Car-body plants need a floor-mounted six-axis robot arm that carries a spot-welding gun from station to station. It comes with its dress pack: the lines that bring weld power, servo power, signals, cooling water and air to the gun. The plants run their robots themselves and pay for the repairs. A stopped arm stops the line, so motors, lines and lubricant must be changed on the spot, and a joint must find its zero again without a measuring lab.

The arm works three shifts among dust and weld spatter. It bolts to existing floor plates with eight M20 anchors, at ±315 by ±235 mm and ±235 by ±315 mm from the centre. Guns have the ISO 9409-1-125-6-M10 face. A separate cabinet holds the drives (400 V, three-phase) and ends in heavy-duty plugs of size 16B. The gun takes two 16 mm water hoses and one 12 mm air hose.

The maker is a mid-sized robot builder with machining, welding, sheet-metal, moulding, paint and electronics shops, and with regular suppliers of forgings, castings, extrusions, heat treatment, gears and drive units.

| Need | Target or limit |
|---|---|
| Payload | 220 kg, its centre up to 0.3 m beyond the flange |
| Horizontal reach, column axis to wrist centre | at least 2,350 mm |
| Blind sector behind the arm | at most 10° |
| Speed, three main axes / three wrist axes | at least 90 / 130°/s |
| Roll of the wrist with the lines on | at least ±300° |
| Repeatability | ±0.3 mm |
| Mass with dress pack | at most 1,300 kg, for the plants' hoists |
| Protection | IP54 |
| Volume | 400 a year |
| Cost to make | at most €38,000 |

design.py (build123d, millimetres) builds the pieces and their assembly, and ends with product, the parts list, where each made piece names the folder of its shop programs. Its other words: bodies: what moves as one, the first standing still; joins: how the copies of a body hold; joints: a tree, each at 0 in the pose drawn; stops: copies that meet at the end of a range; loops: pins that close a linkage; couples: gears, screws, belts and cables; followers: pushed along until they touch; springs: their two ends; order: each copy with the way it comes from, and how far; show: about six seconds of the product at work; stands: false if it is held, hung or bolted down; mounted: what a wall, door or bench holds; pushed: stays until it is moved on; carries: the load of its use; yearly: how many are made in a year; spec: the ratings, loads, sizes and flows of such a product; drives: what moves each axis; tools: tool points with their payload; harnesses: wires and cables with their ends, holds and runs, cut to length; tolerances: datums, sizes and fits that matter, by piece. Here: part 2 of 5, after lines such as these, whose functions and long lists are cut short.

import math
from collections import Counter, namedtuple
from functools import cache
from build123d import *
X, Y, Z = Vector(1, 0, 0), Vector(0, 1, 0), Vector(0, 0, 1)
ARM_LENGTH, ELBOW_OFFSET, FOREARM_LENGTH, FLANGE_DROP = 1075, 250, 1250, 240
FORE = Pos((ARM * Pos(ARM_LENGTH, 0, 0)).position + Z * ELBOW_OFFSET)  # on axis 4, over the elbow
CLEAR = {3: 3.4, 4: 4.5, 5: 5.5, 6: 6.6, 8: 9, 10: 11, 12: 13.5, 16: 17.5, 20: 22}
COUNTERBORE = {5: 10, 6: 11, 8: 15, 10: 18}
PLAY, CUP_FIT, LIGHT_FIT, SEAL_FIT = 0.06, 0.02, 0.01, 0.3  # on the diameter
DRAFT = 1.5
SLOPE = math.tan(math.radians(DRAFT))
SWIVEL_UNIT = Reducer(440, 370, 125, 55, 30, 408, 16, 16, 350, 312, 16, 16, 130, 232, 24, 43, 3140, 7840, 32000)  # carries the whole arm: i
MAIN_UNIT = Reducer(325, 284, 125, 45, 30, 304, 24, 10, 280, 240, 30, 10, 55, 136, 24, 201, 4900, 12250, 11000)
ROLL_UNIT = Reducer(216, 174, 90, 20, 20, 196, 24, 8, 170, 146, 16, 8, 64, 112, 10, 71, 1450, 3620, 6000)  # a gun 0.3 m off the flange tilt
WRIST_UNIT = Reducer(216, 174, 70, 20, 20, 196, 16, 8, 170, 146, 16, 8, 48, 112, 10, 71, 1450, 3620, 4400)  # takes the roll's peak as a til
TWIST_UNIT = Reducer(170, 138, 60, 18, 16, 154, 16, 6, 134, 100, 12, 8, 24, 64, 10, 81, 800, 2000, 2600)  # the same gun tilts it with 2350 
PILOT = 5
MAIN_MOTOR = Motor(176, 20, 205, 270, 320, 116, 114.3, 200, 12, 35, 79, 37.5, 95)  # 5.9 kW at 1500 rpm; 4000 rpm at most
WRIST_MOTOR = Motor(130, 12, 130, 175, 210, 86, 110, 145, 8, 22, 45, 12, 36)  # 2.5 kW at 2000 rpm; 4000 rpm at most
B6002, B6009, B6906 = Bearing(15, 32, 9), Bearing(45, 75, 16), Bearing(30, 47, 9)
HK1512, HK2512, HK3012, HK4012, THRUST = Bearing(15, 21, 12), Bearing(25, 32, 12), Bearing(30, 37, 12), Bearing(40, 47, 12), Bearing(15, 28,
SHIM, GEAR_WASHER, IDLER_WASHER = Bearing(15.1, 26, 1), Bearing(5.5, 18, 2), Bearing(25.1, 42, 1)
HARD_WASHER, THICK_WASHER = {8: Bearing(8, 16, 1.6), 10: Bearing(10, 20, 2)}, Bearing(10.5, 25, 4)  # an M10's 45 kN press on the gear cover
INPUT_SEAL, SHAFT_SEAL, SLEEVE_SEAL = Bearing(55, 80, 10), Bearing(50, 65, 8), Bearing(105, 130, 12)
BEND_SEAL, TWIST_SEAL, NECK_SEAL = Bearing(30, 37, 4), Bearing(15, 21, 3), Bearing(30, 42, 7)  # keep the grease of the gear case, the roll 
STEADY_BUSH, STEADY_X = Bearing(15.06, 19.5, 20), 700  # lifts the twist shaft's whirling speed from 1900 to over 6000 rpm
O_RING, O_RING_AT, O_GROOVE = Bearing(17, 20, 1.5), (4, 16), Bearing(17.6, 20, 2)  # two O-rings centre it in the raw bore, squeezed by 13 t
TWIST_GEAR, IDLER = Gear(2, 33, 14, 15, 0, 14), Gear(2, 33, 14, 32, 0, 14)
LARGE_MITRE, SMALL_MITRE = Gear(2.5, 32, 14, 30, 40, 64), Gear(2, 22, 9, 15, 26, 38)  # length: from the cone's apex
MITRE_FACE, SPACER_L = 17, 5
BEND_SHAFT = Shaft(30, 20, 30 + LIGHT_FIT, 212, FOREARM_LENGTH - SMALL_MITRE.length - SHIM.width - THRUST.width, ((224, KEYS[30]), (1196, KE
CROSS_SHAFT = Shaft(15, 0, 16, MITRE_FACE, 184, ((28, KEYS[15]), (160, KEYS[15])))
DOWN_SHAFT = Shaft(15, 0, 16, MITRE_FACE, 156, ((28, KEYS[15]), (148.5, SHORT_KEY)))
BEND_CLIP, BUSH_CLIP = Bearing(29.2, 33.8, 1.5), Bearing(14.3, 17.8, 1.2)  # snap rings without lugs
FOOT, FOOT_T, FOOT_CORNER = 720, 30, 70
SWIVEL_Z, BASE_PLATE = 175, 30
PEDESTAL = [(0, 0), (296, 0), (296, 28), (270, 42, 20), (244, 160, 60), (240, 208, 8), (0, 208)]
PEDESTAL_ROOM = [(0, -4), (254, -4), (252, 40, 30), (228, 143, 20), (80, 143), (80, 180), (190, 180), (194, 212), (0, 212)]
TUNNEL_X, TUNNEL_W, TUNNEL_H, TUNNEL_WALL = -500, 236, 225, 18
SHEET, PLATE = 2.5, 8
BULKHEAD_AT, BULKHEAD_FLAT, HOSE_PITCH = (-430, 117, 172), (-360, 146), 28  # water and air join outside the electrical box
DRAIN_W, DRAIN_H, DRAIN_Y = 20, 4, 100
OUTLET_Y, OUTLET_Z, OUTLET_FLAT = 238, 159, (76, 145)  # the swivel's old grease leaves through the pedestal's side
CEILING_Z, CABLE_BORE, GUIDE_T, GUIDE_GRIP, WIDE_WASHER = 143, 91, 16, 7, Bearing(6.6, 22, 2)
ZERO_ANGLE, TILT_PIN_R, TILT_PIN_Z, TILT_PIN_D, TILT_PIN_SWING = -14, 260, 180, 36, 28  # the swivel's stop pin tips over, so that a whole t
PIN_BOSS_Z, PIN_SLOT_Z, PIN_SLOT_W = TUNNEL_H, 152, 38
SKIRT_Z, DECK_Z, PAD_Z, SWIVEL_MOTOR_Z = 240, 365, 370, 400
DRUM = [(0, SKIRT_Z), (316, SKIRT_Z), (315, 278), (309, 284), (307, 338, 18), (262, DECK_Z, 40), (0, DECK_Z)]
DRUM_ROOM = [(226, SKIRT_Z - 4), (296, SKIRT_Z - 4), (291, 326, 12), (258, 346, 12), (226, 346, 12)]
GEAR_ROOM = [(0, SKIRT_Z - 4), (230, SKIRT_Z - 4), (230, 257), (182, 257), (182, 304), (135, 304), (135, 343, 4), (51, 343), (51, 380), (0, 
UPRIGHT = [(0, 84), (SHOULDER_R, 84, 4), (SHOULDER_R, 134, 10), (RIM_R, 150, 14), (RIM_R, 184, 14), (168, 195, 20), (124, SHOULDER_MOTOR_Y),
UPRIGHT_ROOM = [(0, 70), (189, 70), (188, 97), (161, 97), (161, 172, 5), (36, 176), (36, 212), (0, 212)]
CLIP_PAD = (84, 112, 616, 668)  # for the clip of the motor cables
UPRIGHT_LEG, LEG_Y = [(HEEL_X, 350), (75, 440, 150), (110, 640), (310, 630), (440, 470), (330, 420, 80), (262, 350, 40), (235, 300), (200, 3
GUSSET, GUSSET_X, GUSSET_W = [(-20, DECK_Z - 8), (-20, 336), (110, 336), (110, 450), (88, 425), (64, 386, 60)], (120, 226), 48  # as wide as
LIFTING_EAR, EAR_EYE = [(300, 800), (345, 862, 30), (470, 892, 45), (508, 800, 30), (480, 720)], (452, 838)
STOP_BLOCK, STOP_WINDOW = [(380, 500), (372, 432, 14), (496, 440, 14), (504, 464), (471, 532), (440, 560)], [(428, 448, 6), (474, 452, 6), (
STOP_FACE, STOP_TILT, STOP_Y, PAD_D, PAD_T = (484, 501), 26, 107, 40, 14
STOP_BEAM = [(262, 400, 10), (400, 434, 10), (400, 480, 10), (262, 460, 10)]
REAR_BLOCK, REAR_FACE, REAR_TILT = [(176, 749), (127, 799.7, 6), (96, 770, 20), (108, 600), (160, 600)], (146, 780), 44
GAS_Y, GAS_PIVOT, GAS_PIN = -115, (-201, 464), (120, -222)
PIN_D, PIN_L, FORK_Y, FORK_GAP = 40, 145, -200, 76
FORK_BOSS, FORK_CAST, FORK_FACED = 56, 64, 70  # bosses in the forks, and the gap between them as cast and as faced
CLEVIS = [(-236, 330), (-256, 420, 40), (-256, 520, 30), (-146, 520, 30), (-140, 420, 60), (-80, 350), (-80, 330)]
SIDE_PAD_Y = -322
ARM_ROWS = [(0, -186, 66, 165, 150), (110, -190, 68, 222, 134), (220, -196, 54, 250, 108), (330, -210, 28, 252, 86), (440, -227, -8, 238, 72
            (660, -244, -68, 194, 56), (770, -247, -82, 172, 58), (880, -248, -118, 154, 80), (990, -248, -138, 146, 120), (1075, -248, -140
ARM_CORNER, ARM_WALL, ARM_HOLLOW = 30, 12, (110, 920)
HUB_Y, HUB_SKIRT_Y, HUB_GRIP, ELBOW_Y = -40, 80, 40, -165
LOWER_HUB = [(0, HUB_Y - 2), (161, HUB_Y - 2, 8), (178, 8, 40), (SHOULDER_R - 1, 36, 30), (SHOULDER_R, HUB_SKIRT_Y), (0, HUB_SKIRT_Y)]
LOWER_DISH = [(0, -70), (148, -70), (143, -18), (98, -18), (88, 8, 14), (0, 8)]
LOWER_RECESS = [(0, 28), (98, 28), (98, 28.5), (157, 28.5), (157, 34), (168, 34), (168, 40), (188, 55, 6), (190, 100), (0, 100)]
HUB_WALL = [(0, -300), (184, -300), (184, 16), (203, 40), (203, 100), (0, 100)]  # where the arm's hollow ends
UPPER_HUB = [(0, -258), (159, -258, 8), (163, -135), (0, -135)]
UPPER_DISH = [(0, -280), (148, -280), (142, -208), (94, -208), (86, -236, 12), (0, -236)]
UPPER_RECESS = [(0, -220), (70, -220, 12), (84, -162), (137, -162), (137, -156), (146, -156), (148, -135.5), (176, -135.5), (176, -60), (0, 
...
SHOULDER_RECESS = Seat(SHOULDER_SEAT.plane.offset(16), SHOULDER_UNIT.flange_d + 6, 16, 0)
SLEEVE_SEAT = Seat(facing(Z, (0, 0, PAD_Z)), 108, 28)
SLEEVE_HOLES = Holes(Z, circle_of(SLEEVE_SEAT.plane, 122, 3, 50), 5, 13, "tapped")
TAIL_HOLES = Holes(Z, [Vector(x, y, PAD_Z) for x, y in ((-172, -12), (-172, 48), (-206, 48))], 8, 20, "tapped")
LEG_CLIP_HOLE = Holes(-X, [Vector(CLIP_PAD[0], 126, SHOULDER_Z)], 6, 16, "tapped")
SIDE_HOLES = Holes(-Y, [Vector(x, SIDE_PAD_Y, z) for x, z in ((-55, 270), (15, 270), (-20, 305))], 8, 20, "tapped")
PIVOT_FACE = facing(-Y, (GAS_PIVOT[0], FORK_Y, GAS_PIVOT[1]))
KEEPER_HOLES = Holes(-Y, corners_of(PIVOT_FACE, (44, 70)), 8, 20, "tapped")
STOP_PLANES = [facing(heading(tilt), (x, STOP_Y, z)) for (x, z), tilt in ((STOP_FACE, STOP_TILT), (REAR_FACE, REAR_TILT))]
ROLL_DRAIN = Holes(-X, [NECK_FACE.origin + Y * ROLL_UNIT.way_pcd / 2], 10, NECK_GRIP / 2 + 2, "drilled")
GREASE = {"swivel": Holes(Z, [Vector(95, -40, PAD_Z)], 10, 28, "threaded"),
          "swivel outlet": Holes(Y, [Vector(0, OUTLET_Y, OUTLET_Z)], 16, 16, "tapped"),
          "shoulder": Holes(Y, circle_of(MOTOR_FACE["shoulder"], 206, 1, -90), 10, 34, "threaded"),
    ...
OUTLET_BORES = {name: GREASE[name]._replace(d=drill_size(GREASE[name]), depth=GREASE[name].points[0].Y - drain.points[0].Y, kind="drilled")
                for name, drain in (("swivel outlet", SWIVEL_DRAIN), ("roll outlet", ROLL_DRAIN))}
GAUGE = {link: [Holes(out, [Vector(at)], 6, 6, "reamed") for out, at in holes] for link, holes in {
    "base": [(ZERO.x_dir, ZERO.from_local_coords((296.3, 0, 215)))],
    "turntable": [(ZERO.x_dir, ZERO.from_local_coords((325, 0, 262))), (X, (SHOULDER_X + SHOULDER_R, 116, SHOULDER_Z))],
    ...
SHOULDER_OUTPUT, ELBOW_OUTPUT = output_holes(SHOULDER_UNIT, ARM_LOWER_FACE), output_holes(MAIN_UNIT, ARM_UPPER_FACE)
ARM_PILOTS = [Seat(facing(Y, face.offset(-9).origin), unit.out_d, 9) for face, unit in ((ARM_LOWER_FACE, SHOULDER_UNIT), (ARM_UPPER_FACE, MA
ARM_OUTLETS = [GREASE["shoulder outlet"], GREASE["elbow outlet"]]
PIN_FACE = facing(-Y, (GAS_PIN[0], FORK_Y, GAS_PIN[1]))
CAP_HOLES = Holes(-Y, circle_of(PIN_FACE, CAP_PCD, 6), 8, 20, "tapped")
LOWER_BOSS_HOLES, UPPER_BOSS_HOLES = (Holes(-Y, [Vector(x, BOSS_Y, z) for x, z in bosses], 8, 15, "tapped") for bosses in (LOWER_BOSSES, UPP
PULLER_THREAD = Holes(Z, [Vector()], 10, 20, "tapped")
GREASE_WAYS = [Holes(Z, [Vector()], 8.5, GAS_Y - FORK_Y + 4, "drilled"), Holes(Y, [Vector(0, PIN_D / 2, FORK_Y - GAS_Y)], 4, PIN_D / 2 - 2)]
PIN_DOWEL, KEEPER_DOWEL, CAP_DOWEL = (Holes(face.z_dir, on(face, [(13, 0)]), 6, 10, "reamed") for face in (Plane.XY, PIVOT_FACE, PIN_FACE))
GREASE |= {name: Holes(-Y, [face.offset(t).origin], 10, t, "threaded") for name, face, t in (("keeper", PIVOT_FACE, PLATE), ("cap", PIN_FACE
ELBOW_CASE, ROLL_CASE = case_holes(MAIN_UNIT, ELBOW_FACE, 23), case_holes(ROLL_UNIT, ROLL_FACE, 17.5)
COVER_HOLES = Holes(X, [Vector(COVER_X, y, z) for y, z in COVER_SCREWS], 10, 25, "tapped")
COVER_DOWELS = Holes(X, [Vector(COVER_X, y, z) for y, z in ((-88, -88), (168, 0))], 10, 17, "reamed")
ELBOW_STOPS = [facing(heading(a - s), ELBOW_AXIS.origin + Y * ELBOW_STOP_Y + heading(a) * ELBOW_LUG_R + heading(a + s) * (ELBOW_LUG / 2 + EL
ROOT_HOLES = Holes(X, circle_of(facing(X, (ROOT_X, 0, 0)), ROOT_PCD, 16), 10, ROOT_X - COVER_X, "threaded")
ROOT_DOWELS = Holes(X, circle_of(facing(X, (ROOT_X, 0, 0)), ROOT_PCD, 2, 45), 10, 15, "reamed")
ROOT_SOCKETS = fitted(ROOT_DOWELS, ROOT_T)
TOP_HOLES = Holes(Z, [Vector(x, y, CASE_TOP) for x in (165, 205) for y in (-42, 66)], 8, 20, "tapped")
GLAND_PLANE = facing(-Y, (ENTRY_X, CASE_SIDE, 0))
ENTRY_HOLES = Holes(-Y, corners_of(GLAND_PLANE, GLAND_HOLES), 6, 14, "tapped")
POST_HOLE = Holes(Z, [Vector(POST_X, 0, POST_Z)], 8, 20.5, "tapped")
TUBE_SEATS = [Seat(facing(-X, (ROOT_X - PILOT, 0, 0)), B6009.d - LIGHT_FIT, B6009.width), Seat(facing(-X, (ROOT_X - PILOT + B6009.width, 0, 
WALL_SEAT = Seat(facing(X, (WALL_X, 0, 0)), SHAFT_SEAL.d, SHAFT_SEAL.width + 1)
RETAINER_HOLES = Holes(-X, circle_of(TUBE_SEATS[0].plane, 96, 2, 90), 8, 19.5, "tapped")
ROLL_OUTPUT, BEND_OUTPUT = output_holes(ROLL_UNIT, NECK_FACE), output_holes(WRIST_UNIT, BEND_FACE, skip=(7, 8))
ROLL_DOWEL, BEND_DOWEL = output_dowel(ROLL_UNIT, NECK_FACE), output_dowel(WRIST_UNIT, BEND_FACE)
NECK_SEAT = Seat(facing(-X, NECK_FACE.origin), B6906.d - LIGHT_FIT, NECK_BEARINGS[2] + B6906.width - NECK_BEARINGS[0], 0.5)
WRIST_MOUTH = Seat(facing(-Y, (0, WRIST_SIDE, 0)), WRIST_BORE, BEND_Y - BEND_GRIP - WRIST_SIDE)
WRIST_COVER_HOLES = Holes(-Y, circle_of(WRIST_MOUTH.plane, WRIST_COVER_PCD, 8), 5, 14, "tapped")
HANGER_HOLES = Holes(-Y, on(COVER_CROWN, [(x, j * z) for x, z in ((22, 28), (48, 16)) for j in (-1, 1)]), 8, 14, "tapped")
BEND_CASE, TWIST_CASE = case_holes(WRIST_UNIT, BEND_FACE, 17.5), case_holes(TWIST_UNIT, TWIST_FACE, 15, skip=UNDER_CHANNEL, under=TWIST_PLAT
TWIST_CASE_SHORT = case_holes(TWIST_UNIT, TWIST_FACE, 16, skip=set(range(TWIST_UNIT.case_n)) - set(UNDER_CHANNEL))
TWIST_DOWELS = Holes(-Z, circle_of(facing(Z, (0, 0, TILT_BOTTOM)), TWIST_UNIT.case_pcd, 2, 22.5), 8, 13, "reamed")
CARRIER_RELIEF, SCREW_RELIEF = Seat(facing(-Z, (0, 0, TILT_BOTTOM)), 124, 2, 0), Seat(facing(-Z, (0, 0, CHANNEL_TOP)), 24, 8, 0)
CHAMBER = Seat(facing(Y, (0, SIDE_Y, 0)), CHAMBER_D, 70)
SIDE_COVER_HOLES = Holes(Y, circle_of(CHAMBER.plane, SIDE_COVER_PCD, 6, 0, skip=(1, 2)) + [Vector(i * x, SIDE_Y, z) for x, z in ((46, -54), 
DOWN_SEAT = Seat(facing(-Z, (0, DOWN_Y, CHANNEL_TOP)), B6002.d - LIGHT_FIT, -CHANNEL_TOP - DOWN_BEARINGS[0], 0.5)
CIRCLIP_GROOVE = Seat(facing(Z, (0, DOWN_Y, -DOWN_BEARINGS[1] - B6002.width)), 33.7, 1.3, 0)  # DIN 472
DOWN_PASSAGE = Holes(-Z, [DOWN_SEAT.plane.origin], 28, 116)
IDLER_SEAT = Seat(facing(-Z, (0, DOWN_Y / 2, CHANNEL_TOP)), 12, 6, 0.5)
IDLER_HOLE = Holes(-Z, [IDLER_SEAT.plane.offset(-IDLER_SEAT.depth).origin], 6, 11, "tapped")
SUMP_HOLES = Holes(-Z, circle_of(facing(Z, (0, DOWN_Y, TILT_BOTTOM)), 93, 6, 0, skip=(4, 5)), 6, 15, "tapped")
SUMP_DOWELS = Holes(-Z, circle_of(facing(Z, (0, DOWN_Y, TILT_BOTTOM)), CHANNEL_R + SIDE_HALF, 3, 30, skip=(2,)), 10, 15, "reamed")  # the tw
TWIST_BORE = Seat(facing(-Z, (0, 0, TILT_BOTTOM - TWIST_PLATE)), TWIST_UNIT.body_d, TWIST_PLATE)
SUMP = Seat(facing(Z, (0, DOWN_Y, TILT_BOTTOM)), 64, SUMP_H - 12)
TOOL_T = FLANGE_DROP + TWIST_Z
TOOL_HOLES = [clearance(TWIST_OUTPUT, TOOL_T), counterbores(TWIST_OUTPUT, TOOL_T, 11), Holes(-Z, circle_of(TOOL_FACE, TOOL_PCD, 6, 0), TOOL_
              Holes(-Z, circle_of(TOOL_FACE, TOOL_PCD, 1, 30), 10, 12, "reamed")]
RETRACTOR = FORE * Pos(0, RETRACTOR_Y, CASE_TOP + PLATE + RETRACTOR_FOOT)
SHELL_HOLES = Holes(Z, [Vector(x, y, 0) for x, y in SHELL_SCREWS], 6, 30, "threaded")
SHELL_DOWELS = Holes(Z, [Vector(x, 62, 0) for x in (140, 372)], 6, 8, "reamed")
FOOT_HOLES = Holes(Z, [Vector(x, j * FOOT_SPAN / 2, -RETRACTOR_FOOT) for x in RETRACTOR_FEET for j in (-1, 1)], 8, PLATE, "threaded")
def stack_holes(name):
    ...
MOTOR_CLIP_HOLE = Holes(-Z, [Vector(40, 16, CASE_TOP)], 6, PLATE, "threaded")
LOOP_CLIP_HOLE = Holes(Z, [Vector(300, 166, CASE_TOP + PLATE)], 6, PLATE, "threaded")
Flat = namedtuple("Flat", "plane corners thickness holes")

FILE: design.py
RETRACTOR_PLATE = Flat(facing(Z, (0, 0, CASE_TOP)), [(26, 2, 8), (82, -12, 20), (130, -12, 20), (150, -58, 8), (335, -58, 30), (424, -187, 8), (541, -108, 12), (500, 30, 20),
                                                      (370, 94, 30), (320, 225, 8), (280, 225, 8), (250, 94, 30), (82, 94, 8), (26, 60, 8)], PLATE,
                       [clearance(TOP_HOLES, PLATE), clearance(POST_HOLE._replace(points=[Vector(POST_X, 0, CASE_TOP)]), PLATE), stack_holes("dress end"), LOOP_CLIP_HOLE, MOTOR_CLIP_HOLE,
                        FOOT_HOLES._replace(points=[spot(FORE.inverse() * RETRACTOR, p) for p in FOOT_HOLES.points])])
KEEPER = Flat(PIVOT_FACE, oblong(-36, 36, -49, 49, 6), PLATE, [clearance(KEEPER_HOLES, PLATE), clearance(KEEPER_DOWEL, PLATE), GREASE["keeper"]])
CLAMP_COVER = Flat(Plane.XY, oblong(-21, 21, -CLAMP_W / 2 - 2, CLAMP_W / 2 + 2, 4), SHEET, [Holes(Z, [Vector(0, j * CLAMP_SPAN / 2, SHEET) for j in (-1, 1)], CLEAR[8], SHEET)])


# ================================================================ Castings: the skin, the cored room, then the machining
@cache
def base_skin():
    half, side = FOOT / 2, TUNNEL_W / 2
    with BuildPart() as skin:
        pad(oblong(-half, half, -half, half, FOOT_CORNER), 0, FOOT_T, taper=3)
        turn(PEDESTAL)
        extrude(outline([(-side - 8, 0), (side + 8, 0), (side, TUNNEL_H, 24), (-side, TUNNEL_H, 24)], Plane.YZ.offset(TUNNEL_X)), 268)
        rib([(-270, TUNNEL_H + 10), (-220, TUNNEL_H + 10), (-220, 208), (-238, 208)], -130, 130, Mode.SUBTRACT)
        extrude(outline([(-side - 6, 0), (side + 6, 0), (side - 2, 204, 24), (2 - side, 204, 24)], Plane.YZ.offset(-240)), 70)
        for angle in (45, 135, 225, 315):  # ribs to the feet
            plane = facing(Z, turned=angle)
            loft([outline(oblong(200, end, -w, w, w - 2), plane.offset(z)) for end, w, z in ((440, 14, FOOT_T - 2), (242, 9, 170))], ruled=True)
        loft([outline(oblong(230 - k, 296 + k, -66 - k, 66 + k, 12 + k), ZERO.offset(z)) for k, z in ((6, FOOT_T - 2), (0, PIN_BOSS_Z))], ruled=True)  # boss of the stop pin
    return skin.part


@cache
def base_room():
    side = TUNNEL_W / 2 - TUNNEL_WALL
    with BuildPart() as room:
        turn(PEDESTAL_ROOM)
        loft([outline(oblong(-side, side, low, high, 20), Plane.YZ.offset(x)) for x, low, high in ((TUNNEL_X - 8, 42, 205), (-440, 40, 205), (-330, 18, 200), (-190, 18, 130))], ruled=True)
        extrude(outline(oblong(200, 280, -50, 50, 12), ZERO.offset(44)), 88)
    return room.part


def make_base():
    with BuildPart() as base:
        add(base_skin())
        add(base_room(), mode=Mode.SUBTRACT)
        machine(output_seat(SWIVEL_UNIT, SWIVEL_FACE), clearance(SWIVEL_OUTPUT, BASE_PLATE), SWIVEL_SPOT_FACES, BOX_HOLES, *ANCHOR_HOLES, SOLE_RECESS, SOLE_HOLES)
        with BuildSketch(TILT_PIN.offset(PIN_SLOT_Z - TILT_PIN_Z)):
            SlotOverall(PIN_SLOT_L, PIN_SLOT_W, rotation=90)
        extrude(amount=PIN_BOSS_Z - PIN_SLOT_Z, mode=Mode.SUBTRACT)
        pad(oblong(TUNNEL_X - 20, BULKHEAD_FLAT[0], BULKHEAD_AT[1], BULKHEAD_AT[1] + 20, 9), BULKHEAD_FLAT[1], TUNNEL_H, Mode.SUBTRACT)
        with Locations((FOOT / 2, DRAIN_Y, 0)):
            Box(FOOT / 3, DRAIN_W, 2 * DRAIN_H, mode=Mode.SUBTRACT)
        machine(TILT_AXLE, BULKHEAD_HOLES, HOSE_HOLES, TUNNEL_CLIP_HOLE, GUIDE_HOLES, *GAUGE["base"])
        pad(oblong(-OUTLET_FLAT[0], OUTLET_FLAT[0], OUTLET_Y, OUTLET_Y + 20, 1), OUTLET_FLAT[1], TUNNEL_H, Mode.SUBTRACT)
        machine(SWIVEL_DRAIN, GREASE["swivel outlet"], OUTLET_BORES["swivel outlet"])
    return base.part


def fork_bosses(face, mode=Mode.ADD):
    for side in (-1, 1):
        rod(FORK_BOSS, side * FORK_CAST / 2, side * (FORK_GAP / 2 + 6), face.offset(FORK_Y - GAS_Y), mode)


def fork_faces(face):
    return Seat(face.offset(FORK_Y - GAS_Y + FORK_FACED / 2), FORK_BOSS + 2, FORK_FACED, 0)


@cache
def turntable_skin():
    mx, my = SWIVEL_MOTOR_AT
    with BuildPart() as skin:
        turn(DRUM)
        turn(UPRIGHT, SHOULDER_AXIS)
        rib(UPRIGHT_LEG, *LEG_Y, edge=12)
        rib(LIFTING_EAR, 142, 178, edge=9)
        rib(STOP_BLOCK, 86, 160, edge=4)
        rib(STOP_BEAM, 104, 156, edge=6)
        rib(REAR_BLOCK, 86, 146, edge=4)
        rib(oblong(*CLIP_PAD, 4), 112, 140)
        for plane in STOP_PLANES:
            rod(PAD_D + 2, 0, 6, plane, Mode.SUBTRACT)
        for x in GUSSET_X:  # gussets under the reducer
            extrude(outline(GUSSET, Plane.YZ.offset(x)), GUSSET_W)
        rib(CLEVIS, FORK_Y, GAS_Y - FORK_GAP / 2, edge=5)
        rib(CLEVIS, GAS_Y + FORK_GAP / 2, -36, edge=5)
        fork_bosses(PIVOT_FACE)
        pad([(mx - 92, my - 92, 20), (mx + 92, my - 92, 20), (mx + 92, my + 92, 20), (mx - 92, my + 92, 20)], 340, SWIVEL_MOTOR_Z, taper=2)
        pad(oblong(-225, -152, -30, 68, 10), 350, PAD_Z, taper=3)
        pad(oblong(-78, 38, SIDE_PAD_Y, -280, 4), SKIRT_Z, 324)
        for at, d in [(Vector(), SLEEVE_RELIEF.d - 1), *((p, 30) for p in GREASE["swivel"].points)]:
            turn([(0, 355), (d / 2 + 3, 355), (d / 2, PAD_Z), (0, PAD_Z)], facing(Z, (at.X, at.Y, 0)))
        loft([outline(oblong(270, out, -w, w, 6), ZERO.offset(z)) for out, w, z in ((326, 26, SKIRT_Z), (321, 22, 352))], ruled=True)  # lug for the zero mark
    return skin.part


@cache
def turntable_rooms():
    with BuildPart() as under:
        turn(DRUM_ROOM)
        pad(oblong(-78, 38, SIDE_PAD_Y, -284, 4), SKIRT_Z, 350, Mode.SUBTRACT)
        extrude(outline(oblong(-304, -234, -14, 14, 3), ZERO.offset(SKIRT_Z + 4)), DECK_Z - SKIRT_Z, mode=Mode.SUBTRACT)  # the rib that meets the stop pin
        turn(GEAR_ROOM)
        rod(94, 300, SWIVEL_MOTOR_Z + 8, facing(Z, (*SWIVEL_MOTOR_AT, 0)))
    with BuildPart() as upright:
        turn(UPRIGHT_ROOM, SHOULDER_AXIS)
        rod(30, 140, 184, facing(Y, (EAR_EYE[0], 0, EAR_EYE[1])))
        rib(STOP_WINDOW, 80, 120)
    return under.part, upright.part


def input_seats(axis):
    """The motor's pilot and the lip seal's seat behind a main reducer"""
    return [Seat(MOTOR_FACE[axis], MAIN_MOTOR.pilot_d, 10), Seat(MOTOR_FACE[axis].offset(-10), INPUT_SEAL.d, INPUT_SEAL.width + 1)]


SWIVEL_MOTOR_SEAT = Seat(MOTOR_FACE["swivel"], MAIN_MOTOR.pilot_d, 6)
SLEEVE_RELIEF = Seat(facing(Z, (0, 0, SWIVEL_MOTOR_Z)), 134, SWIVEL_MOTOR_Z - PAD_Z, 0)


def make_turntable():
    with BuildPart() as turntable:
        add(turntable_skin())
        add(turntable_rooms(), mode=Mode.SUBTRACT)
        machine(Seat(case_seat(SWIVEL_UNIT, SWIVEL_FACE).plane.offset(3), 462, 3, 0), case_seat(SWIVEL_UNIT, SWIVEL_FACE)._replace(depth=44), SWIVEL_CASE)
        machine(SHOULDER_RECESS, SHOULDER_SEAT, SHOULDER_CASE)
        machine(*input_seats("shoulder"), MOTOR_HOLES["shoulder"], GREASE["shoulder"])
        machine(SWIVEL_MOTOR_SEAT, MOTOR_HOLES["swivel"], SLEEVE_RELIEF, SLEEVE_SEAT, SLEEVE_HOLES, TAIL_HOLES, LEG_CLIP_HOLE, GREASE["swivel"])
        machine(Seat(PIVOT_FACE, PIN_D, PIN_L), fork_faces(PIVOT_FACE), KEEPER_HOLES, SIDE_HOLES, *map(pad_hole, STOP_PLANES), *GAUGE["turntable"])
    return turntable.part


def arm_section(row, wall):
    """A rounded box whose sides lean in from the parting."""
    along, outer, inner, front, back = row
    outer, inner, front, back, r = outer + wall, inner - wall, front - wall, back - wall, ARM_CORNER - wall
    return outline([(outer, 0), (outer + front * SLOPE, -front, r), (inner - front * SLOPE, -front, r), (inner, 0), (inner - back * SLOPE, back, r), (outer + back * SLOPE, back, r)], Plane.YZ.offset(along))


def arm_panel(depth=PANEL_DEPTH):
    """The sunk panel round the windows follows the arm's outer side."""
    with BuildPart() as panel:
        loft([outline([(outer - 20, -200), *((outer + depth + abs(z) * SLOPE, z) for z in (-200, 0, 50)), (outer - 20, 50)], Plane.YZ.offset(along)) for along, outer, *_ in ARM_ROWS])
        rib(ARM_PANEL, -150, -300, Mode.INTERSECT)
    return panel.part


def arm_cutaway():
    """Bares the lower hub and lets the gas spring into the arm's root."""
    low, high = (Vector(x, GAS_Y, z) for x, z in ARM_CUTAWAY[1:3])
    half = HUB_Y + 8 - GAS_Y
    with BuildPart() as cutaway:
        rib(ARM_CUTAWAY, GAS_Y, -300)
        extrude(outline(oblong(-half, half, -500, ARCH_RISE, half - 1), Plane(low, Y, low - high)), (high - low).length, both=True)
        turn(FORK_FOOT, facing(Y, (GAS_PIN[0], 0, GAS_PIN[1])), Mode.SUBTRACT)
    return cutaway.part


def skirt_step():
    r, y, start, end = SKIRT_STEP
    with BuildPart() as step:
        rib([(0, 0), polar(220, start), polar(220, end)], y, HUB_Y)
        rod(2 * r, HUB_Y, y, facing(Y), Mode.SUBTRACT)
        for angle in SKIRT_DIMPLES:
            rod(11, y - 1, y + 7, facing(Y, heading(angle) * (r + 7)))
    return step.part


@cache
def arm_skin():
    with BuildPart() as skin:
        loft([arm_section(row, 0) for row in ARM_ROWS])
        add(arm_cutaway(), mode=Mode.SUBTRACT)
        rib(FORK_EAR, FORK_Y, -20, edge=11)
        turn(LOWER_HUB, facing(Y))
        add([arm_panel(), skirt_step()], mode=Mode.SUBTRACT)
        turn(UPPER_HUB, facing(Y, (ARM_LENGTH, 0, 0)))
        for x, z in LOWER_BOSSES + UPPER_BOSSES:
            turn([(0, BOSS_Y), (14, BOSS_Y), (20, -205), (0, -205)], facing(Y, (x, 0, z)))
        turn([(0, -254), (30, -254, 10), (46, -238), (0, -238)], facing(Y, (825, 0, -48)))
        rib(SHOULDER_LUG, 30, SHOULDER_LUG_Y, edge=3)
        rib(LUG_WEB, 44, HUB_SKIRT_Y - 4)
        rib([(ARM_LENGTH - ELBOW_LUG_R + x, z, r) for x, z, r in centred((ELBOW_LUG, ELBOW_LUG), 5)], -140, ELBOW_STOP_Y + PAD_D / 2, edge=3)
    return skin.part


@cache
def arm_rooms():
    with BuildPart() as hollow:
        loft([arm_section(row, ARM_WALL) for row in ARM_ROWS])
        rib(oblong(*ARM_HOLLOW, -300, 200, 10), 100, -300, Mode.INTERSECT)
        turn(HUB_WALL, facing(Y), Mode.SUBTRACT)
        for x, z, d, y in ((ARM_LENGTH, 0, 378, -300), (186, -122, 112, 30), (ARM_LENGTH - ELBOW_LUG_R, 0, 76, -146)):
            rod(d, y, 100, facing(Y, (x, 0, z)), Mode.SUBTRACT)
        rib(FORK_ROOT, FORK_ROOT_Y, -300, Mode.SUBTRACT)  # the root of the fork stays solid
        rib(BACK_BEAD, 100, -300, Mode.SUBTRACT)
        add(arm_panel(PANEL_DEPTH + PANEL_WALL), mode=Mode.SUBTRACT)
        for window in ARM_WINDOWS:
            rib(window, -190, -270)
    with BuildPart() as outside:
        turn(LOWER_DISH, facing(Y))
        turn(UPPER_DISH, facing(Y, (ARM_LENGTH, 0, 0)))
        rib(FORK_SLOT, GAS_Y - FORK_GAP / 2, GAS_Y + FORK_GAP / 2)
        fork_bosses(PIN_FACE, Mode.SUBTRACT)
    with BuildPart() as inside:
        turn(LOWER_RECESS, facing(Y))
        turn(UPPER_RECESS, facing(Y, (ARM_LENGTH, 0, 0)))
    return hollow.part, outside.part, inside.part


def make_lower_arm():
    with BuildPart() as arm:
        add(arm_skin())
        for room in arm_rooms():
            add(room, mode=Mode.SUBTRACT)
        for face, holes in ((ARM_LOWER_FACE, SHOULDER_OUTPUT), (ARM_UPPER_FACE, ELBOW_OUTPUT)):
            turn([(102, 0), (138, 0), (138, 5), (102, 5)], face.offset(HUB_GRIP), Mode.SUBTRACT)
            machine(clearance(holes, HUB_GRIP))
        machine(*ARM_PILOTS, Seat(PIN_FACE, PIN_D, PIN_L), fork_faces(PIN_FACE), CAP_HOLES, LOWER_BOSS_HOLES, UPPER_BOSS_HOLES, *GAUGE["lower arm"])
        machine(*ARM_OUTLETS, *map(plug_seat, ARM_OUTLETS))
    return arm.part

def elbow_cheek():
    """Braces the gear case on the reducer's flange; a stop pad sits on each of its ends"""
    (a, b), (d, c) = ([plane.origin + heading(angle) * k for k in (-50, 22)] for plane, angle in zip(ELBOW_STOPS, ELBOW_STOP_ANGLES))
    crown = [ELBOW_AXIS.origin + heading(angle) * 228 for angle in (24, 46)]
    with BuildPart() as cheek:
        rib([(a.X, a.Z), (b.X, b.Z, 3), *((p.X, p.Z, 150) for p in crown), (c.X, c.Z, 3), (d.X, d.Z)], ELBOW_STOP_Y + 19, ELBOW_STOP_Y - 19)
        rod(338, -110, -90, ELBOW_AXIS, Mode.SUBTRACT)
    return cheek.part


@cache
def elbow_skin():
    with BuildPart() as skin:
        turn(ELBOW_HUB, ELBOW_AXIS)
        extrude(outline(CASE, Plane.YZ.offset(CASE_X)), COVER_X - CASE_X)
        for back, front, *section in CASE_STEPS.values():
            extrude(outline(oblong(*section, 4), Plane.YZ.offset(back)), front - back)
        drafted_rib(ELBOW_WEB, -76, 54, 8)
        drafted_rib(ELBOW_GUSSET, -20, 86, 8)
        add(elbow_cheek())
    return skin.part


@cache
def elbow_rooms():
    with BuildPart() as hub:
        turn(ELBOW_ROOM, ELBOW_AXIS)
        for start, end, half, sides in SADDLE_ROOMS:
            extrude(outline(oblong(start, end, -half, half, 20), Plane(ELBOW_AXIS.offset(sides[0]).origin, heading(SADDLE_ANGLE), Y)), sides[1] - sides[0])
    with BuildPart() as gears:
        for axis, at in PINION_AT.items():
            rod(114, CASE_X + CASE_WALL, COVER_X + 8, facing(X, (0, *at)))
            rod(104, CASE_X - 8, COVER_X, facing(X, (0, *at)))
        rod(212, WHEEL_ROOM_X, COVER_X + 8, facing(X))
        extrude(outline(CABLE_WAY, Plane.YZ.offset(ENTRY_X)), 21, both=True)  # the harness passes dry, from the gland to the motors
        for corners in (oblong(-126, -66, -100, -36, 12), oblong(-104, -84, -44, -16, 2)):  # cores the corner out
            extrude(outline(corners, Plane.YZ.offset(ENTRY_X)), 21, both=True)
        extrude(outline(oblong(-58, 50, 68, 104, 10), Plane.YZ.offset(CASE_X - 8)), ENTRY_X - CASE_X)
        rod(38, -20, 8, GLAND_PLANE)
    return hub.part, gears.part


WRIST_MOTOR_SEATS = [Seat(MOTOR_FACE[axis], WRIST_MOTOR.pilot_d, CASE_WALL + 1) for axis in PINION_AT]


def make_elbow_housing():
    with BuildPart() as housing:
        add(elbow_skin())
        add(elbow_rooms(), mode=Mode.SUBTRACT)
        machine(case_seat(MAIN_UNIT, ELBOW_FACE), ELBOW_CASE, *input_seats("elbow"), MOTOR_HOLES["elbow"], GREASE["elbow"])
        machine(*WRIST_MOTOR_SEATS, *(MOTOR_HOLES[axis] for axis in PINION_AT))
        machine(COVER_HOLES, COVER_DOWELS, TOP_HOLES, ENTRY_HOLES, *map(pad_hole, ELBOW_STOPS), *GAUGE["elbow housing"])
    return housing.part


def port_boss(port, height):
    turn([(0, -height), (12 + height / 6, -height), (12, 0), (0, 0)], facing(port.out, port.points[0]))


@cache
def tube_skin():
    with BuildPart() as mark:  # raised pads of the zero mark
        for low, high in MARK_PADS:
            rib(oblong(950, 994, low, high, 4), -80, -120)
        turn([(0, 956), (100, 956), (111, 968, 6), (111, 988), (0, 988)], facing(X), Mode.INTERSECT)
    with BuildPart() as skin:
        turn(TUBE, facing(X))
        pad(oblong(POST_X - 24, POST_X + 24, -62, 62, 22), 30, POST_Z, taper=6)
        pad(oblong(SPARE_BOSS_X - 22, SPARE_BOSS_X + 22, -30, 30, 18), 62, 80, taper=10)
        add(mark.part)
        port_boss(GREASE["roll inlet"], GREASE["roll inlet"].depth + 4)
    return skin.part


@cache
def tube_room():
    with BuildPart() as room:
        turn(TUBE_ROOM, facing(X))
    return room.part


def make_forearm_tube():
    with BuildPart() as tube:
        add(tube_skin())
        add(tube_room(), mode=Mode.SUBTRACT)
        machine(*TUBE_SEATS, RETAINER_HOLES, clearance(ROOT_HOLES, ROOT_T), case_seat(ROLL_UNIT, ROLL_FACE), ROLL_CASE, POST_HOLE)
        machine(WALL_SEAT, ROOT_SOCKETS, GREASE["roll inlet"], *GAUGE["forearm tube"])
    return tube.part


@cache
def wrist_skin():
    with BuildPart() as skin:
        turn(NECK, facing(X))
        rod(2 * WRIST_R, -WRIST_R, WRIST_R, facing(Y))
        fillet(skin.edges(Select.NEW), NECK_BLEND)
        for start, end in ((-WRIST_R, WRIST_SIDE), (BEND_Y + PILOT, WRIST_R)):  # the sides for the cover and the reducer
            rod(WRIST_UNIT.flange_d, start, end, facing(Y), Mode.SUBTRACT)
        port_boss(GREASE["wrist inlet"], 6)
    return skin.part


@cache
def wrist_room():
    with BuildPart() as room:
        turn([(0, -84), (79, -84), (79, 18), (61, 18), (61, 84), (0, 84)], facing(Y))
        turn([(0, -220), (20, -220), (20, -186), (39, -180, 6), (39, -124, 6), (20, -118), (20, -60), (0, -60)], facing(X))
    return room.part


BEND_RELIEF = Seat(facing(Y, (0, 77, 0)), WRIST_UNIT.flange_d + 8, 77 - BEND_Y - PILOT, 0)


def make_wrist_body():
    with BuildPart() as body:
        add(wrist_skin())
        add(wrist_room(), mode=Mode.SUBTRACT)
        machine(output_seat(ROLL_UNIT, NECK_FACE), NECK_SEAT, clearance(ROLL_OUTPUT, NECK_GRIP))
        machine(BEND_RELIEF, output_seat(WRIST_UNIT, BEND_FACE), WRIST_MOUTH, clearance(BEND_OUTPUT, BEND_GRIP), WRIST_COVER_HOLES)
        machine(fitted(ROLL_DOWEL, NECK_GRIP), fitted(BEND_DOWEL, BEND_GRIP), GREASE["wrist inlet"], *GAUGE["wrist body"])
        machine(ROLL_DRAIN, plug_seat(GREASE["roll outlet"]), GREASE["roll outlet"], OUTLET_BORES["roll outlet"])
    return body.part


@cache
def tilt_skin():
    with BuildPart() as skin:
        turn(TILT_RING, facing(Y))
        turn([(0, 100), (SIDE_TOP, 100), (SIDE_TOP - 1, SIDE_Y, 4), (0, SIDE_Y)], facing(Y))
        turn([(0, -20), (44, -20), (48, -104, 30), (SIDE_HALF, -124, 20), (SIDE_HALF, TILT_BOTTOM), (0, TILT_BOTTOM)], facing(Z, (0, DOWN_Y, 0)))
        turn([(0, -122), (62, -128, 10), (TWIST_R, -140, 6), (TWIST_R, TILT_BOTTOM), (0, TILT_BOTTOM)])
        for side in (X, -X):  # the web that carries the twist drum
            web = [(46, -152), (50, -124), (60, -113, 4), (80, -113), (86, -30), (140, -30), (140, -152)]
            extrude(outline([(c[0], c[1] * side.X, *c[2:]) for c in web], facing(side)), SIDE_HALF - 8, taper=DRAFT)
        pad(oblong(-CHANNEL_R - CHANNEL_WALL, CHANNEL_R + CHANNEL_WALL, 52, DOWN_Y, 2), TILT_BOTTOM, -148)
        plan = [(0, 96), (SIDE_HALF + 1, 98, 10), (SIDE_HALF + 1, SIDE_Y - 6, 16), (0, SIDE_Y - 4), (-SIDE_HALF - 1, SIDE_Y - 6, 16), (-SIDE_HALF - 1, 98, 10)]
        loft([outline([(c[0] * k, DOWN_Y + (c[1] - DOWN_Y) * k, *c[2:]) for c in plan], Plane.XY.offset(z)) for z, k in ((0, 1), (-112, 1), (-136, 0.72))], ruled=True)
        rib(SIDE_PLAN, SIDE_Y - 24, SIDE_Y)
        port_boss(GREASE["tilt"], 6)
    return skin.part


@cache
def tilt_room():
    with BuildPart() as room:
        turn([(0, 66), (84, 66), (84, 109), (35, 109), (35, SIDE_Y + 10), (0, SIDE_Y + 10)], facing(Y))
        rod(24, -150, -20, facing(Z, (0, DOWN_Y, 0)))
        pad(oblong(-40, 40, 119, 172, 24), -122, -58)
        rod(40, 160, SIDE_Y + 10, facing(Y, (0, 0, -88)))
        pad(oblong(-35, 35, -35, DOWN_Y + 35, 34), TILT_BOTTOM - 10, CHANNEL_TOP - 3)
    return room.part


def make_tilt_housing():
    with BuildPart() as housing:
        add(tilt_skin())
        add(tilt_room(), mode=Mode.SUBTRACT)
        with BuildSketch(Plane.XY.offset(TILT_BOTTOM)):  # channel for the twist gears
            with Locations((0, DOWN_Y / 2)):
                SlotCenterToCenter(DOWN_Y, 2 * CHANNEL_R, rotation=90)
        extrude(amount=CHANNEL_TOP - TILT_BOTTOM, mode=Mode.SUBTRACT)
        machine(case_seat(WRIST_UNIT, BEND_FACE)._replace(depth=33), BEND_CASE, CHAMBER, SIDE_COVER_HOLES, GREASE["tilt"], *GAUGE["tilt housing"])
        machine(DOWN_SEAT, CIRCLIP_GROOVE, DOWN_PASSAGE, CARRIER_RELIEF, SCREW_RELIEF, IDLER_SEAT, IDLER_HOLE, TWIST_CASE, TWIST_DOWELS, SUMP_HOLES, SUMP_DOWELS)
    return housing.part


@cache
def shell_skin():
    """The upper half of the retractor's housing."""
    with BuildPart() as skin:
        turn(SHELL, facing(X))
        split(bisect_by=Plane.XY)
        pad(oblong(-280, 418, -66, 66, 10), 0, 11, taper=8)
        for x in RETRACTOR_FEET:
            pad(oblong(x - 20, x + 20, -50, 50, 8), 20, RETRACTOR_FOOT, taper=3)
        pad(oblong(*RETRACTOR_FEET, -5, 5, 3), 50, RETRACTOR_FOOT - 2, taper=3)
        for at in SHELL_HOLES.points[1:] + SHELL_DOWELS.points:
            turn([(0, 0), (12, 0), (10, SHELL_BOSS + 2), (0, SHELL_BOSS + 2)], facing(Z, at))
    return skin.part


@cache
def shell_room(stock=0):
    """The slideway is cast with stock and milled."""
    with BuildPart() as room:
        turn(SHELL_ROOM, facing(X))
        if stock:
            turn([(r, x) for r, xs in ((SLIDEWAY_R - stock, SLIDEWAY), (SLIDEWAY_R + stock, SLIDEWAY[::-1])) for x in xs], facing(X), Mode.SUBTRACT)
        rib(oblong(*SHELL_SLOT, -30, 30, 16), 20, 76)  # the lines leave sideways
    return room.part


SHELL_SPOT_FACES = Holes(Z, [p + Z * 32 for p in SHELL_HOLES.points], 13, 32 - SHELL_BOSS, "flat")
SHELL_SOCKETS = SHELL_DOWELS._replace(out=-Z, depth=9)
FOOT_GRIP = 17


def make_upper_shell():
    with BuildPart() as shell:
        add(shell_skin())
        add(shell_room(), mode=Mode.SUBTRACT)
        machine(SHELL_SPOT_FACES, clearance(SHELL_HOLES, SHELL_BOSS), SHELL_SOCKETS)
    return shell.part


def make_lower_shell():
    with BuildPart() as shell:
        add(shell_skin())
        add(shell_room(), mode=Mode.SUBTRACT)
        mirror(about=Plane.XY, mode=Mode.REPLACE)
        machine(SHELL_HOLES, SHELL_DOWELS, counterbores(FOOT_HOLES, 42, FOOT_GRIP), clearance(FOOT_HOLES, FOOT_GRIP))
    return shell.part


# ================================================================ Milled pieces
ROOT_BORE = Seat(facing(X, (ROOT_X, 0, 0)), ROOT_PILOT, ROOT_X - COVER_X)
ROOT_RECESS = Seat(ROOT_BORE.plane.offset(COVER_RIM), COVER_RIM_D, COVER_RIM, 0)
COVER_SOCKETS = COVER_DOWELS._replace(out=-X, depth=14)
COVER_GRIP, SUMP_GRIP, SLIT, LUG = 11, 42, 3, 16
COVER_COUNTERBORES = counterbores(COVER_HOLES, ROOT_BORE.depth, COVER_GRIP, HARD_WASHER[COVER_HOLES.d].d + 1)
PINION_SEATS = [Seat(facing(-X, (COVER_X, *PINION_AT[axis])), HK4012.d - 2 * CUP_FIT, HK4012.width + 1, 0.5) for axis in ("roll", "bend")]  # R6, as a cup needs in light alloy
CROSS_BEARING_Y = CROSS_SHAFT.end - B6002.width
SIDE_SPIGOT = SIDE_Y - CROSS_BEARING_Y
CROSS_SEAT = Seat(facing(-Y, (0, CROSS_BEARING_Y, 0)), DOWN_SEAT.d, B6002.width, 0.5)
SIDE_POCKETS = [Seat(CROSS_SEAT.plane.offset(-B6002.width), 26, 3, 0), Seat(facing(-Y, (0, SIDE_Y, -80)), 64, 16, 0)]


def make_gear_cover():
    with BuildPart() as cover:
        extrude(outline(COVER, Plane.YZ.offset(COVER_X)), ROOT_BORE.depth + COVER_RIM)
        with Locations((ROOT_X, COVER_RIM_Y, 0)):
            Box(COVER_RIM, 2 * COVER_RIM_D, 2 * COVER_RIM_D, align=(Align.MIN, Align.MIN, Align.CENTER), mode=Mode.SUBTRACT)
        machine(ROOT_RECESS, ROOT_BORE, ROOT_HOLES, COVER_SOCKETS, clearance(COVER_HOLES, ROOT_BORE.depth), COVER_COUNTERBORES, ROOT_DOWELS, *PINION_SEATS, GREASE["gear case"])
    return cover.part


def make_twist_housing():
    with BuildPart() as housing:
        with BuildSketch(Plane.XY.offset(TILT_BOTTOM)) as plan:
            Circle(TWIST_R)
            with Locations((0, DOWN_Y / 2)):
                SlotCenterToCenter(DOWN_Y, 2 * SIDE_HALF, rotation=90)
            fillet(plan.vertices().filter_by_position(Axis.Y, 40, 90), 20)
        extrude(amount=-TWIST_PLATE)
        extrude(plan.sketch & outline(oblong(-80, 80, SUMP_Y, 220, 1), Plane.XY.offset(TILT_BOTTOM)), -SUMP_H)
        machine(TWIST_BORE, SUMP, clearance(TWIST_CASE, TWIST_PLATE), clearance(SUMP_HOLES, SUMP_H), counterbores(SUMP_HOLES, SUMP_H, SUMP_GRIP), GREASE["sump"])
        machine(TWIST_CASE_SHORT, fitted(TWIST_DOWELS, TWIST_PLATE), fitted(SUMP_DOWELS, SUMP_H))
    return housing.part


def make_side_cover():
    with BuildPart() as cover:
        rib(SIDE_PLAN, SIDE_Y, SIDE_Y + SIDE_COVER_T)
        fillet(cover.faces().sort_by(Axis.Y)[-1].edges(), SIDE_COVER_EDGE)
        turn([(0, -SIDE_SPIGOT), *spigot(CHAMBER_D, SIDE_SPIGOT), (0, 0)], CHAMBER.plane)
        machine(CROSS_SEAT, *SIDE_POCKETS, clearance(SIDE_COVER_HOLES, SIDE_COVER_T), counterbores(SIDE_COVER_HOLES, SIDE_COVER_T, LID_T))
    return cover.part


HOLDER_TOP = KNUCKLE[1] + HOLDER_T / 2
KNUCKLE_BORE = Seat(facing(-Y, (KNUCKLE[0], HOLDER_Y[0], KNUCKLE[1])), ROD_D, HOLDER_Y[1] - HOLDER_Y[0])
KNUCKLE_PINCH = Holes(Z, on(KNUCKLE_BORE.plane, [(7 - KNUCKLE_LUG[0], -SLIT / 2, -k * KNUCKLE_BORE.depth / 4) for k in (1, 3)]), 6, KNUCKLE_LUG[1] - SLIT / 2, "threaded")
LAP_HOLES = Holes(Y, [Vector(HOLDER_END - x, HOLDER_Y[1], KNUCKLE[1]) for x in (12, 36)], 8, 16, "tapped")
HOLDER_BORE = Seat(facing(Z, (*OUTLET, HOLDER_TOP)), SLEEVE_D, HOLDER_T)
HOLDER_PINCH = Holes(-Y, [Vector(OUTLET[0] + SLEEVE_D / 2 + 26, OUTLET[1] + SLIT / 2, KNUCKLE[1])], 6, LUG - SLIT / 2, "threaded")
SIGHT = X.rotate(Axis.Z, -45)
SIGHT_HOLE = Holes(SIGHT, [Vector(*OUTLET, KNUCKLE[1]) + SIGHT * (SLEEVE_D / 2 + SLEEVE_WALL)], 10, SLEEVE_WALL + 1)


def ring_with_arms(centre, d, arms, z0, z1):
    with BuildPart() as blank:
        with BuildSketch(Plane.XY.offset(z0)) as plan:
            with Locations(centre):
                Circle(d / 2)
            add([outline(arm) for arm in arms])
            fillet([v for v in plan.vertices() if abs(math.dist((v.X, v.Y), centre) - d / 2) < 0.01 and abs(v.Y - centre[1]) > 1], 9)
        extrude(amount=z1 - z0)
    return blank.part


def sleeve_clamp_blank():
    (x, y), d = OUTLET, SLEEVE_D + 2 * SLEEVE_WALL
    arms = [oblong(HOLDER_END - 50, x, HOLDER_Y[1], HOLDER_Y[1] + LUG, 4), oblong(x, x + d / 2 + 26, y - LUG, y + LUG, 4)]
    return ring_with_arms(OUTLET, d, arms, HOLDER_TOP - HOLDER_T, HOLDER_TOP)


def make_sleeve_clamp():
    """A slit ring that a screw draws shut on the conduit's end sleeve."""
    with BuildPart() as clamp:
        add(sleeve_clamp_blank())
        machine(HOLDER_BORE, clearance(LAP_HOLES, LUG), HOLDER_PINCH, clearance(HOLDER_PINCH, LUG + SLIT / 2), SIGHT_HOLE)
        with Locations(HOLDER_BORE.plane.origin + X * (SLEEVE_D / 2 + SLEEVE_WALL)):
            Box(60, SLIT, 2 * HOLDER_T, mode=Mode.SUBTRACT)
    return clamp.part


def holder_arm_blank():
    (reach, half), plane = KNUCKLE_LUG, KNUCKLE_BORE.plane
    with BuildPart() as blank:
        with BuildSketch(plane) as plan:
            Circle(KNUCKLE_D / 2)
            add([outline(oblong(-reach, 0, -half, half, 2)), outline(oblong(0, HOLDER_END - KNUCKLE[0], -HOLDER_T / 2, HOLDER_T / 2, 3))])
            fillet([v for v in plan.vertices() if abs(math.hypot(v.X, v.Y) - KNUCKLE_D / 2) < 0.01], 5)
        extrude(amount=-KNUCKLE_BORE.depth)
    return blank.part


def make_holder_arm():
    """Its round knuckle slides and turns on the holder rod until two screws draw it shut."""
    with BuildPart() as arm:
        add(holder_arm_blank())
        machine(KNUCKLE_BORE, LAP_HOLES, KNUCKLE_PINCH, clearance(KNUCKLE_PINCH, KNUCKLE_LUG[1] + SLIT / 2))
        with Locations(KNUCKLE_BORE.plane.origin - X * KNUCKLE_D / 2):
            Box(KNUCKLE_D, 2 * KNUCKLE_BORE.depth, SLIT, mode=Mode.SUBTRACT)
    return arm.part


# ================================================================ Turned pieces: the outside and the inside as (radius, height), both from the bottom up
Round = namedtuple("Round", "outside inside")


def bush(d, bore, length, edge=0.5):
    r, b = d / 2, bore / 2
    return Round([(r - edge, 0), (r, edge), (r, length - edge), (r - edge, length)], [(b + edge, 0), (b, edge), (b, length - edge), (b + edge, length)] if bore else [(0, 0), (0, length)])


def spigot(d, length):
    r = (d - PLAY) / 2
    return [(r - 1, -length), (r, 1 - length), (r, 0)]


def grip_rib(conduit_d, height):
    r = conduit_d / 2
    return [(r, height - 2), (r - GRIP_RIB, height - 1), (r - GRIP_RIB, height + 1), (r, height + 2)]


CABLE_SLEEVE = Round([(51.5, -195), (SLEEVE_SEAL.bore / 2, -192), (SLEEVE_SEAL.bore / 2, -175), *spigot(SLEEVE_SEAT.d, 173)[1:], (66.5, 0), (66.5, 4), (65.5, 5)],
                     [(50.5, -195), (49, -191), (49, -1), (54, 5)])
# The cables of axis 1 touch only acetal: a liner with a bell mouth turns with them above, and a rounded ring stands still with them below
LINER_R, CABLE_R = CABLE_SLEEVE.inside[1][0], CABLE_BORE / 2
SLEEVE_LINER = Round([(LINER_R - 1.2, -202), (LINER_R - 0.2, -200), (LINER_R - 0.2, -42), (LINER_R + 0.1, -40), (LINER_R + 0.1, 5), (56, 5), (56, 11), (66, 11), (66, 28), (65, 29)],
                     [(CABLE_R + 2, -202), (CABLE_R, -202, 1.5), (CABLE_R, 29, 18), (64, 29)])
CABLE_GUIDE = Round([(78.5, -GUIDE_T), (79.5, 1 - GUIDE_T), (79.5, -GUIDE_GRIP), (101, -GUIDE_GRIP), (102, 1 - GUIDE_GRIP), (102, 0), (78, 0), (78, 4), (58, 23)], [(77, -GUIDE_T), (CABLE_R - 1, -GUIDE_T, 32), (CABLE_R - 1, 23, 3), (48, 23)])
PIVOT_PIN = bush(PIN_D - PLAY, 0, PIN_L, 1)
PIN_CAP = bush(CAP_D, 0, CAP_T, 2)
CAP_SOCKET = Holes(Y, CAP_DOWEL.points, CLEAR[6], 7, "drilled")
STOP_PIN, STOP_PIN_EYE = bush(TILT_PIN_D, 0, 118, 2), Holes(X, [X * TILT_PIN_D / 2], 12.2, TILT_PIN_D)
POST = bush(30, CLEAR[8], CASE_TOP - POST_Z)
HOLDER_ROD = bush(ROD_D, 0, 150, 1)
NECK_SPACER = bush(B6906.d - 0.1, 41, NECK_BEARINGS[1] - NECK_BEARINGS[0] - B6906.width)
DOWN_SPACER = bush(B6002.d - 0.1, 26, DOWN_BEARINGS[1] - DOWN_BEARINGS[0] - B6002.width)
LARGE_SPACER = bush(35, BEND_SHAFT.d + 0.1, -NECK_BEARINGS[2] - B6906.width - BEND_CLIP.width - LARGE_MITRE.length)  # leads the mitre's thrust into its bearing
SMALL_SPACER = bush(20, DOWN_SHAFT.d + 0.1, SPACER_L)  # spacers and shims are picked to set each mitre's mounting distance
NECK_RING_T = 11.9  # it lies in the roll reducer's recess, shuts the neck's bearings in and carries a lip seal
NECK_RING = Round(bush(92 - PLAY, 0, NECK_RING_T).outside, [(NECK_SEAL.d / 2 + 0.5, 0), (NECK_SEAL.d / 2, 0.5), (NECK_SEAL.d / 2, NECK_SEAL.width + 1), (19, NECK_SEAL.width + 1), (19, NECK_RING_T)])
STEADY = bush(STEADY_BUSH.d, STEADY_BUSH.bore, STEADY_BUSH.width)
PIN_FOOT, PIN_JOURNAL, PIN_HEAD, IDLER_GRIP = (IDLER_SEAT.d - CUP_FIT) / 2, HK2512.bore / 2, IDLER_WASHER.width + IDLER.width + 0.2, 10
IDLER_PIN = Round([(5.5, -5), (PIN_FOOT, -4.5), (PIN_FOOT, 0), (PIN_JOURNAL - 0.5, 0), (PIN_JOURNAL, 0.5), (PIN_JOURNAL, PIN_HEAD), (20, PIN_HEAD), (20, 17), (19.5, 17.5)],
                  [(CLEAR[6] / 2, -5), (CLEAR[6] / 2, IDLER_GRIP), (COUNTERBORE[6] / 2, IDLER_GRIP), (COUNTERBORE[6] / 2, 17.5)])
WRIST_COVER = Round([*spigot(WRIST_BORE, 4), (WRIST_R, 0), (WRIST_R, LID_T - 1), (WRIST_R - 1, LID_T), (80, LID_T), (62, WRIST_COVER_H)], [(76, -4), (76, 1), (0, 1), (0, WRIST_COVER_H)])
TOOL_FLANGE = Round([(TOOL_D / 2 - 1, -PILOT), (TOOL_D / 2, 1 - PILOT), (TOOL_D / 2, TOOL_T - 1), (TOOL_D / 2 - 1, TOOL_T)],
                    [(68, -PILOT), (TWIST_UNIT.out_d / 2, 1 - PILOT), (TWIST_UNIT.out_d / 2, 0), (25, 0), (25, 12), (TOOL_RECESS / 2, 12), (TOOL_RECESS / 2, TOOL_T - 1), (41, TOOL_T)])

SLIDER = Round(bush(2 * SLIDEWAY_R - 0.6, DRESS_D, SLIDER_L, 0.3).outside,
               [(39, 0), (DRESS_D / 2, 2), *grip_rib(DRESS_D, SLIDER_BACK / 2), (DRESS_D / 2, SLIDER_BACK), (SPRING_SEAT_R, SLIDER_BACK), (SPRING_SEAT_R, SLIDER_L)])
COLLAR = Round([(50.5, -COLLAR_CUP), (50.5, 14), (44.5, 14), (44.5, 24),
                (58, 24), (62, 28), (62, 40), (54, 40), (54, 48), (62, 48), (62, 62), (54, 62), (54, 70), (62, 70), (62, 86), (52, 106)],
               [(SPRING_SEAT_R + 1.5, -COLLAR_CUP), (SPRING_SEAT_R, 12 - COLLAR_CUP), (SPRING_SEAT_R, 0), (41.5, 0), (40.5, 3), (40.5, 60), (43, 86), (48, 106)])
END_SLEEVE = Round([(44, -SLEEVE_L), (SLEEVE_D / 2, 2 - SLEEVE_L), (SLEEVE_D / 2, -58), (52, -58), (52, -6), (46, 0)],
                   [(38, -SLEEVE_L), (DRESS_D / 2, 1 - SLEEVE_L), *grip_rib(DRESS_D, -SLEEVE_L / 2), (DRESS_D / 2, -50), (43, 0)])


def turned(shape, *holes, plane=Plane.XY):
    with BuildPart() as piece:
        turn(shape.outside + shape.inside[::-1], plane)
        machine(*holes)
    return piece.part


def make_cable_sleeve():
    return turned(CABLE_SLEEVE, clearance(SLEEVE_HOLES, 5), plane=SLEEVE_SEAT.plane)


def make_sleeve_liner():
    return turned(SLEEVE_LINER, plane=SLEEVE_SEAT.plane)


def make_cable_guide():
    return turned(CABLE_GUIDE, clearance(GUIDE_HOLES, GUIDE_GRIP), plane=GUIDE_FACE)


def ring_groove(d, start, end):
    turn([(d / 2, start), (d, start), (d, end), (d / 2, end)], mode=Mode.SUBTRACT)


def make_steady_bush():
    with BuildPart() as steady:
        add(turned(STEADY))
        for at in O_RING_AT:
            ring_groove(O_GROOVE.bore, at - O_GROOVE.width / 2, at + O_GROOVE.width / 2)
    return steady.part


def make_pivot_pin():
    return turned(PIVOT_PIN, PULLER_THREAD, *GREASE_WAYS, PIN_DOWEL, plane=Plane.XY.offset(-PIN_L))


def make_pin_cap():
    return turned(PIN_CAP, clearance(CAP_HOLES, CAP_T), counterbores(CAP_HOLES, CAP_T, CAP_GRIP), CAP_SOCKET, GREASE["cap"], plane=PIN_FACE)


def make_stop_pin():
    return turned(STOP_PIN, STOP_PIN_EYE, plane=Plane.XY.offset(-TILT_PIN_D / 2))


def make_post():
    return turned(POST)


def make_holder_rod():
    return turned(HOLDER_ROD)


def make_neck_spacer():
    return turned(NECK_SPACER)


def make_down_spacer():
    return turned(DOWN_SPACER)


def make_large_spacer():
    return turned(LARGE_SPACER)


def make_small_spacer():
    return turned(SMALL_SPACER)


def make_neck_ring():
    return turned(NECK_RING)


def make_idler_pin():
    return turned(IDLER_PIN)


def make_wrist_cover():
    return turned(WRIST_COVER, clearance(WRIST_COVER_HOLES, LID_T), HANGER_HOLES, GREASE["wrist outlet"], plane=WRIST_MOUTH.plane)


def make_tool_flange():
    return turned(TOOL_FLANGE, *TOOL_HOLES, plane=TWIST_FACE)


def slit_ring(shape):
    with BuildPart() as ring:
        add(turned(shape))
        Box(GRIP_SLIT, SLEEVE_D, 2 * SLEEVE_L, align=(Align.CENTER, Align.MIN, Align.CENTER), mode=Mode.SUBTRACT)
    return ring.part


def make_slider():
    """The retractor's bore keeps it shut on the conduit."""
    return slit_ring(SLIDER)


def make_retractor_collar():
    return turned(COLLAR)


def make_end_sleeve():
    """The sleeve clamp and two bands draw it shut on the conduit."""
    return slit_ring(END_SLEEVE)


# ================================================================ Gears and shafts. A tooth gap and the key lie on +x.
# The spur teeth run at up to 18 m/s in semi-fluid grease, so a gear shop grinds their flanks after hardening
KEYED_LENGTH, PINION_RECESS = 40, 30
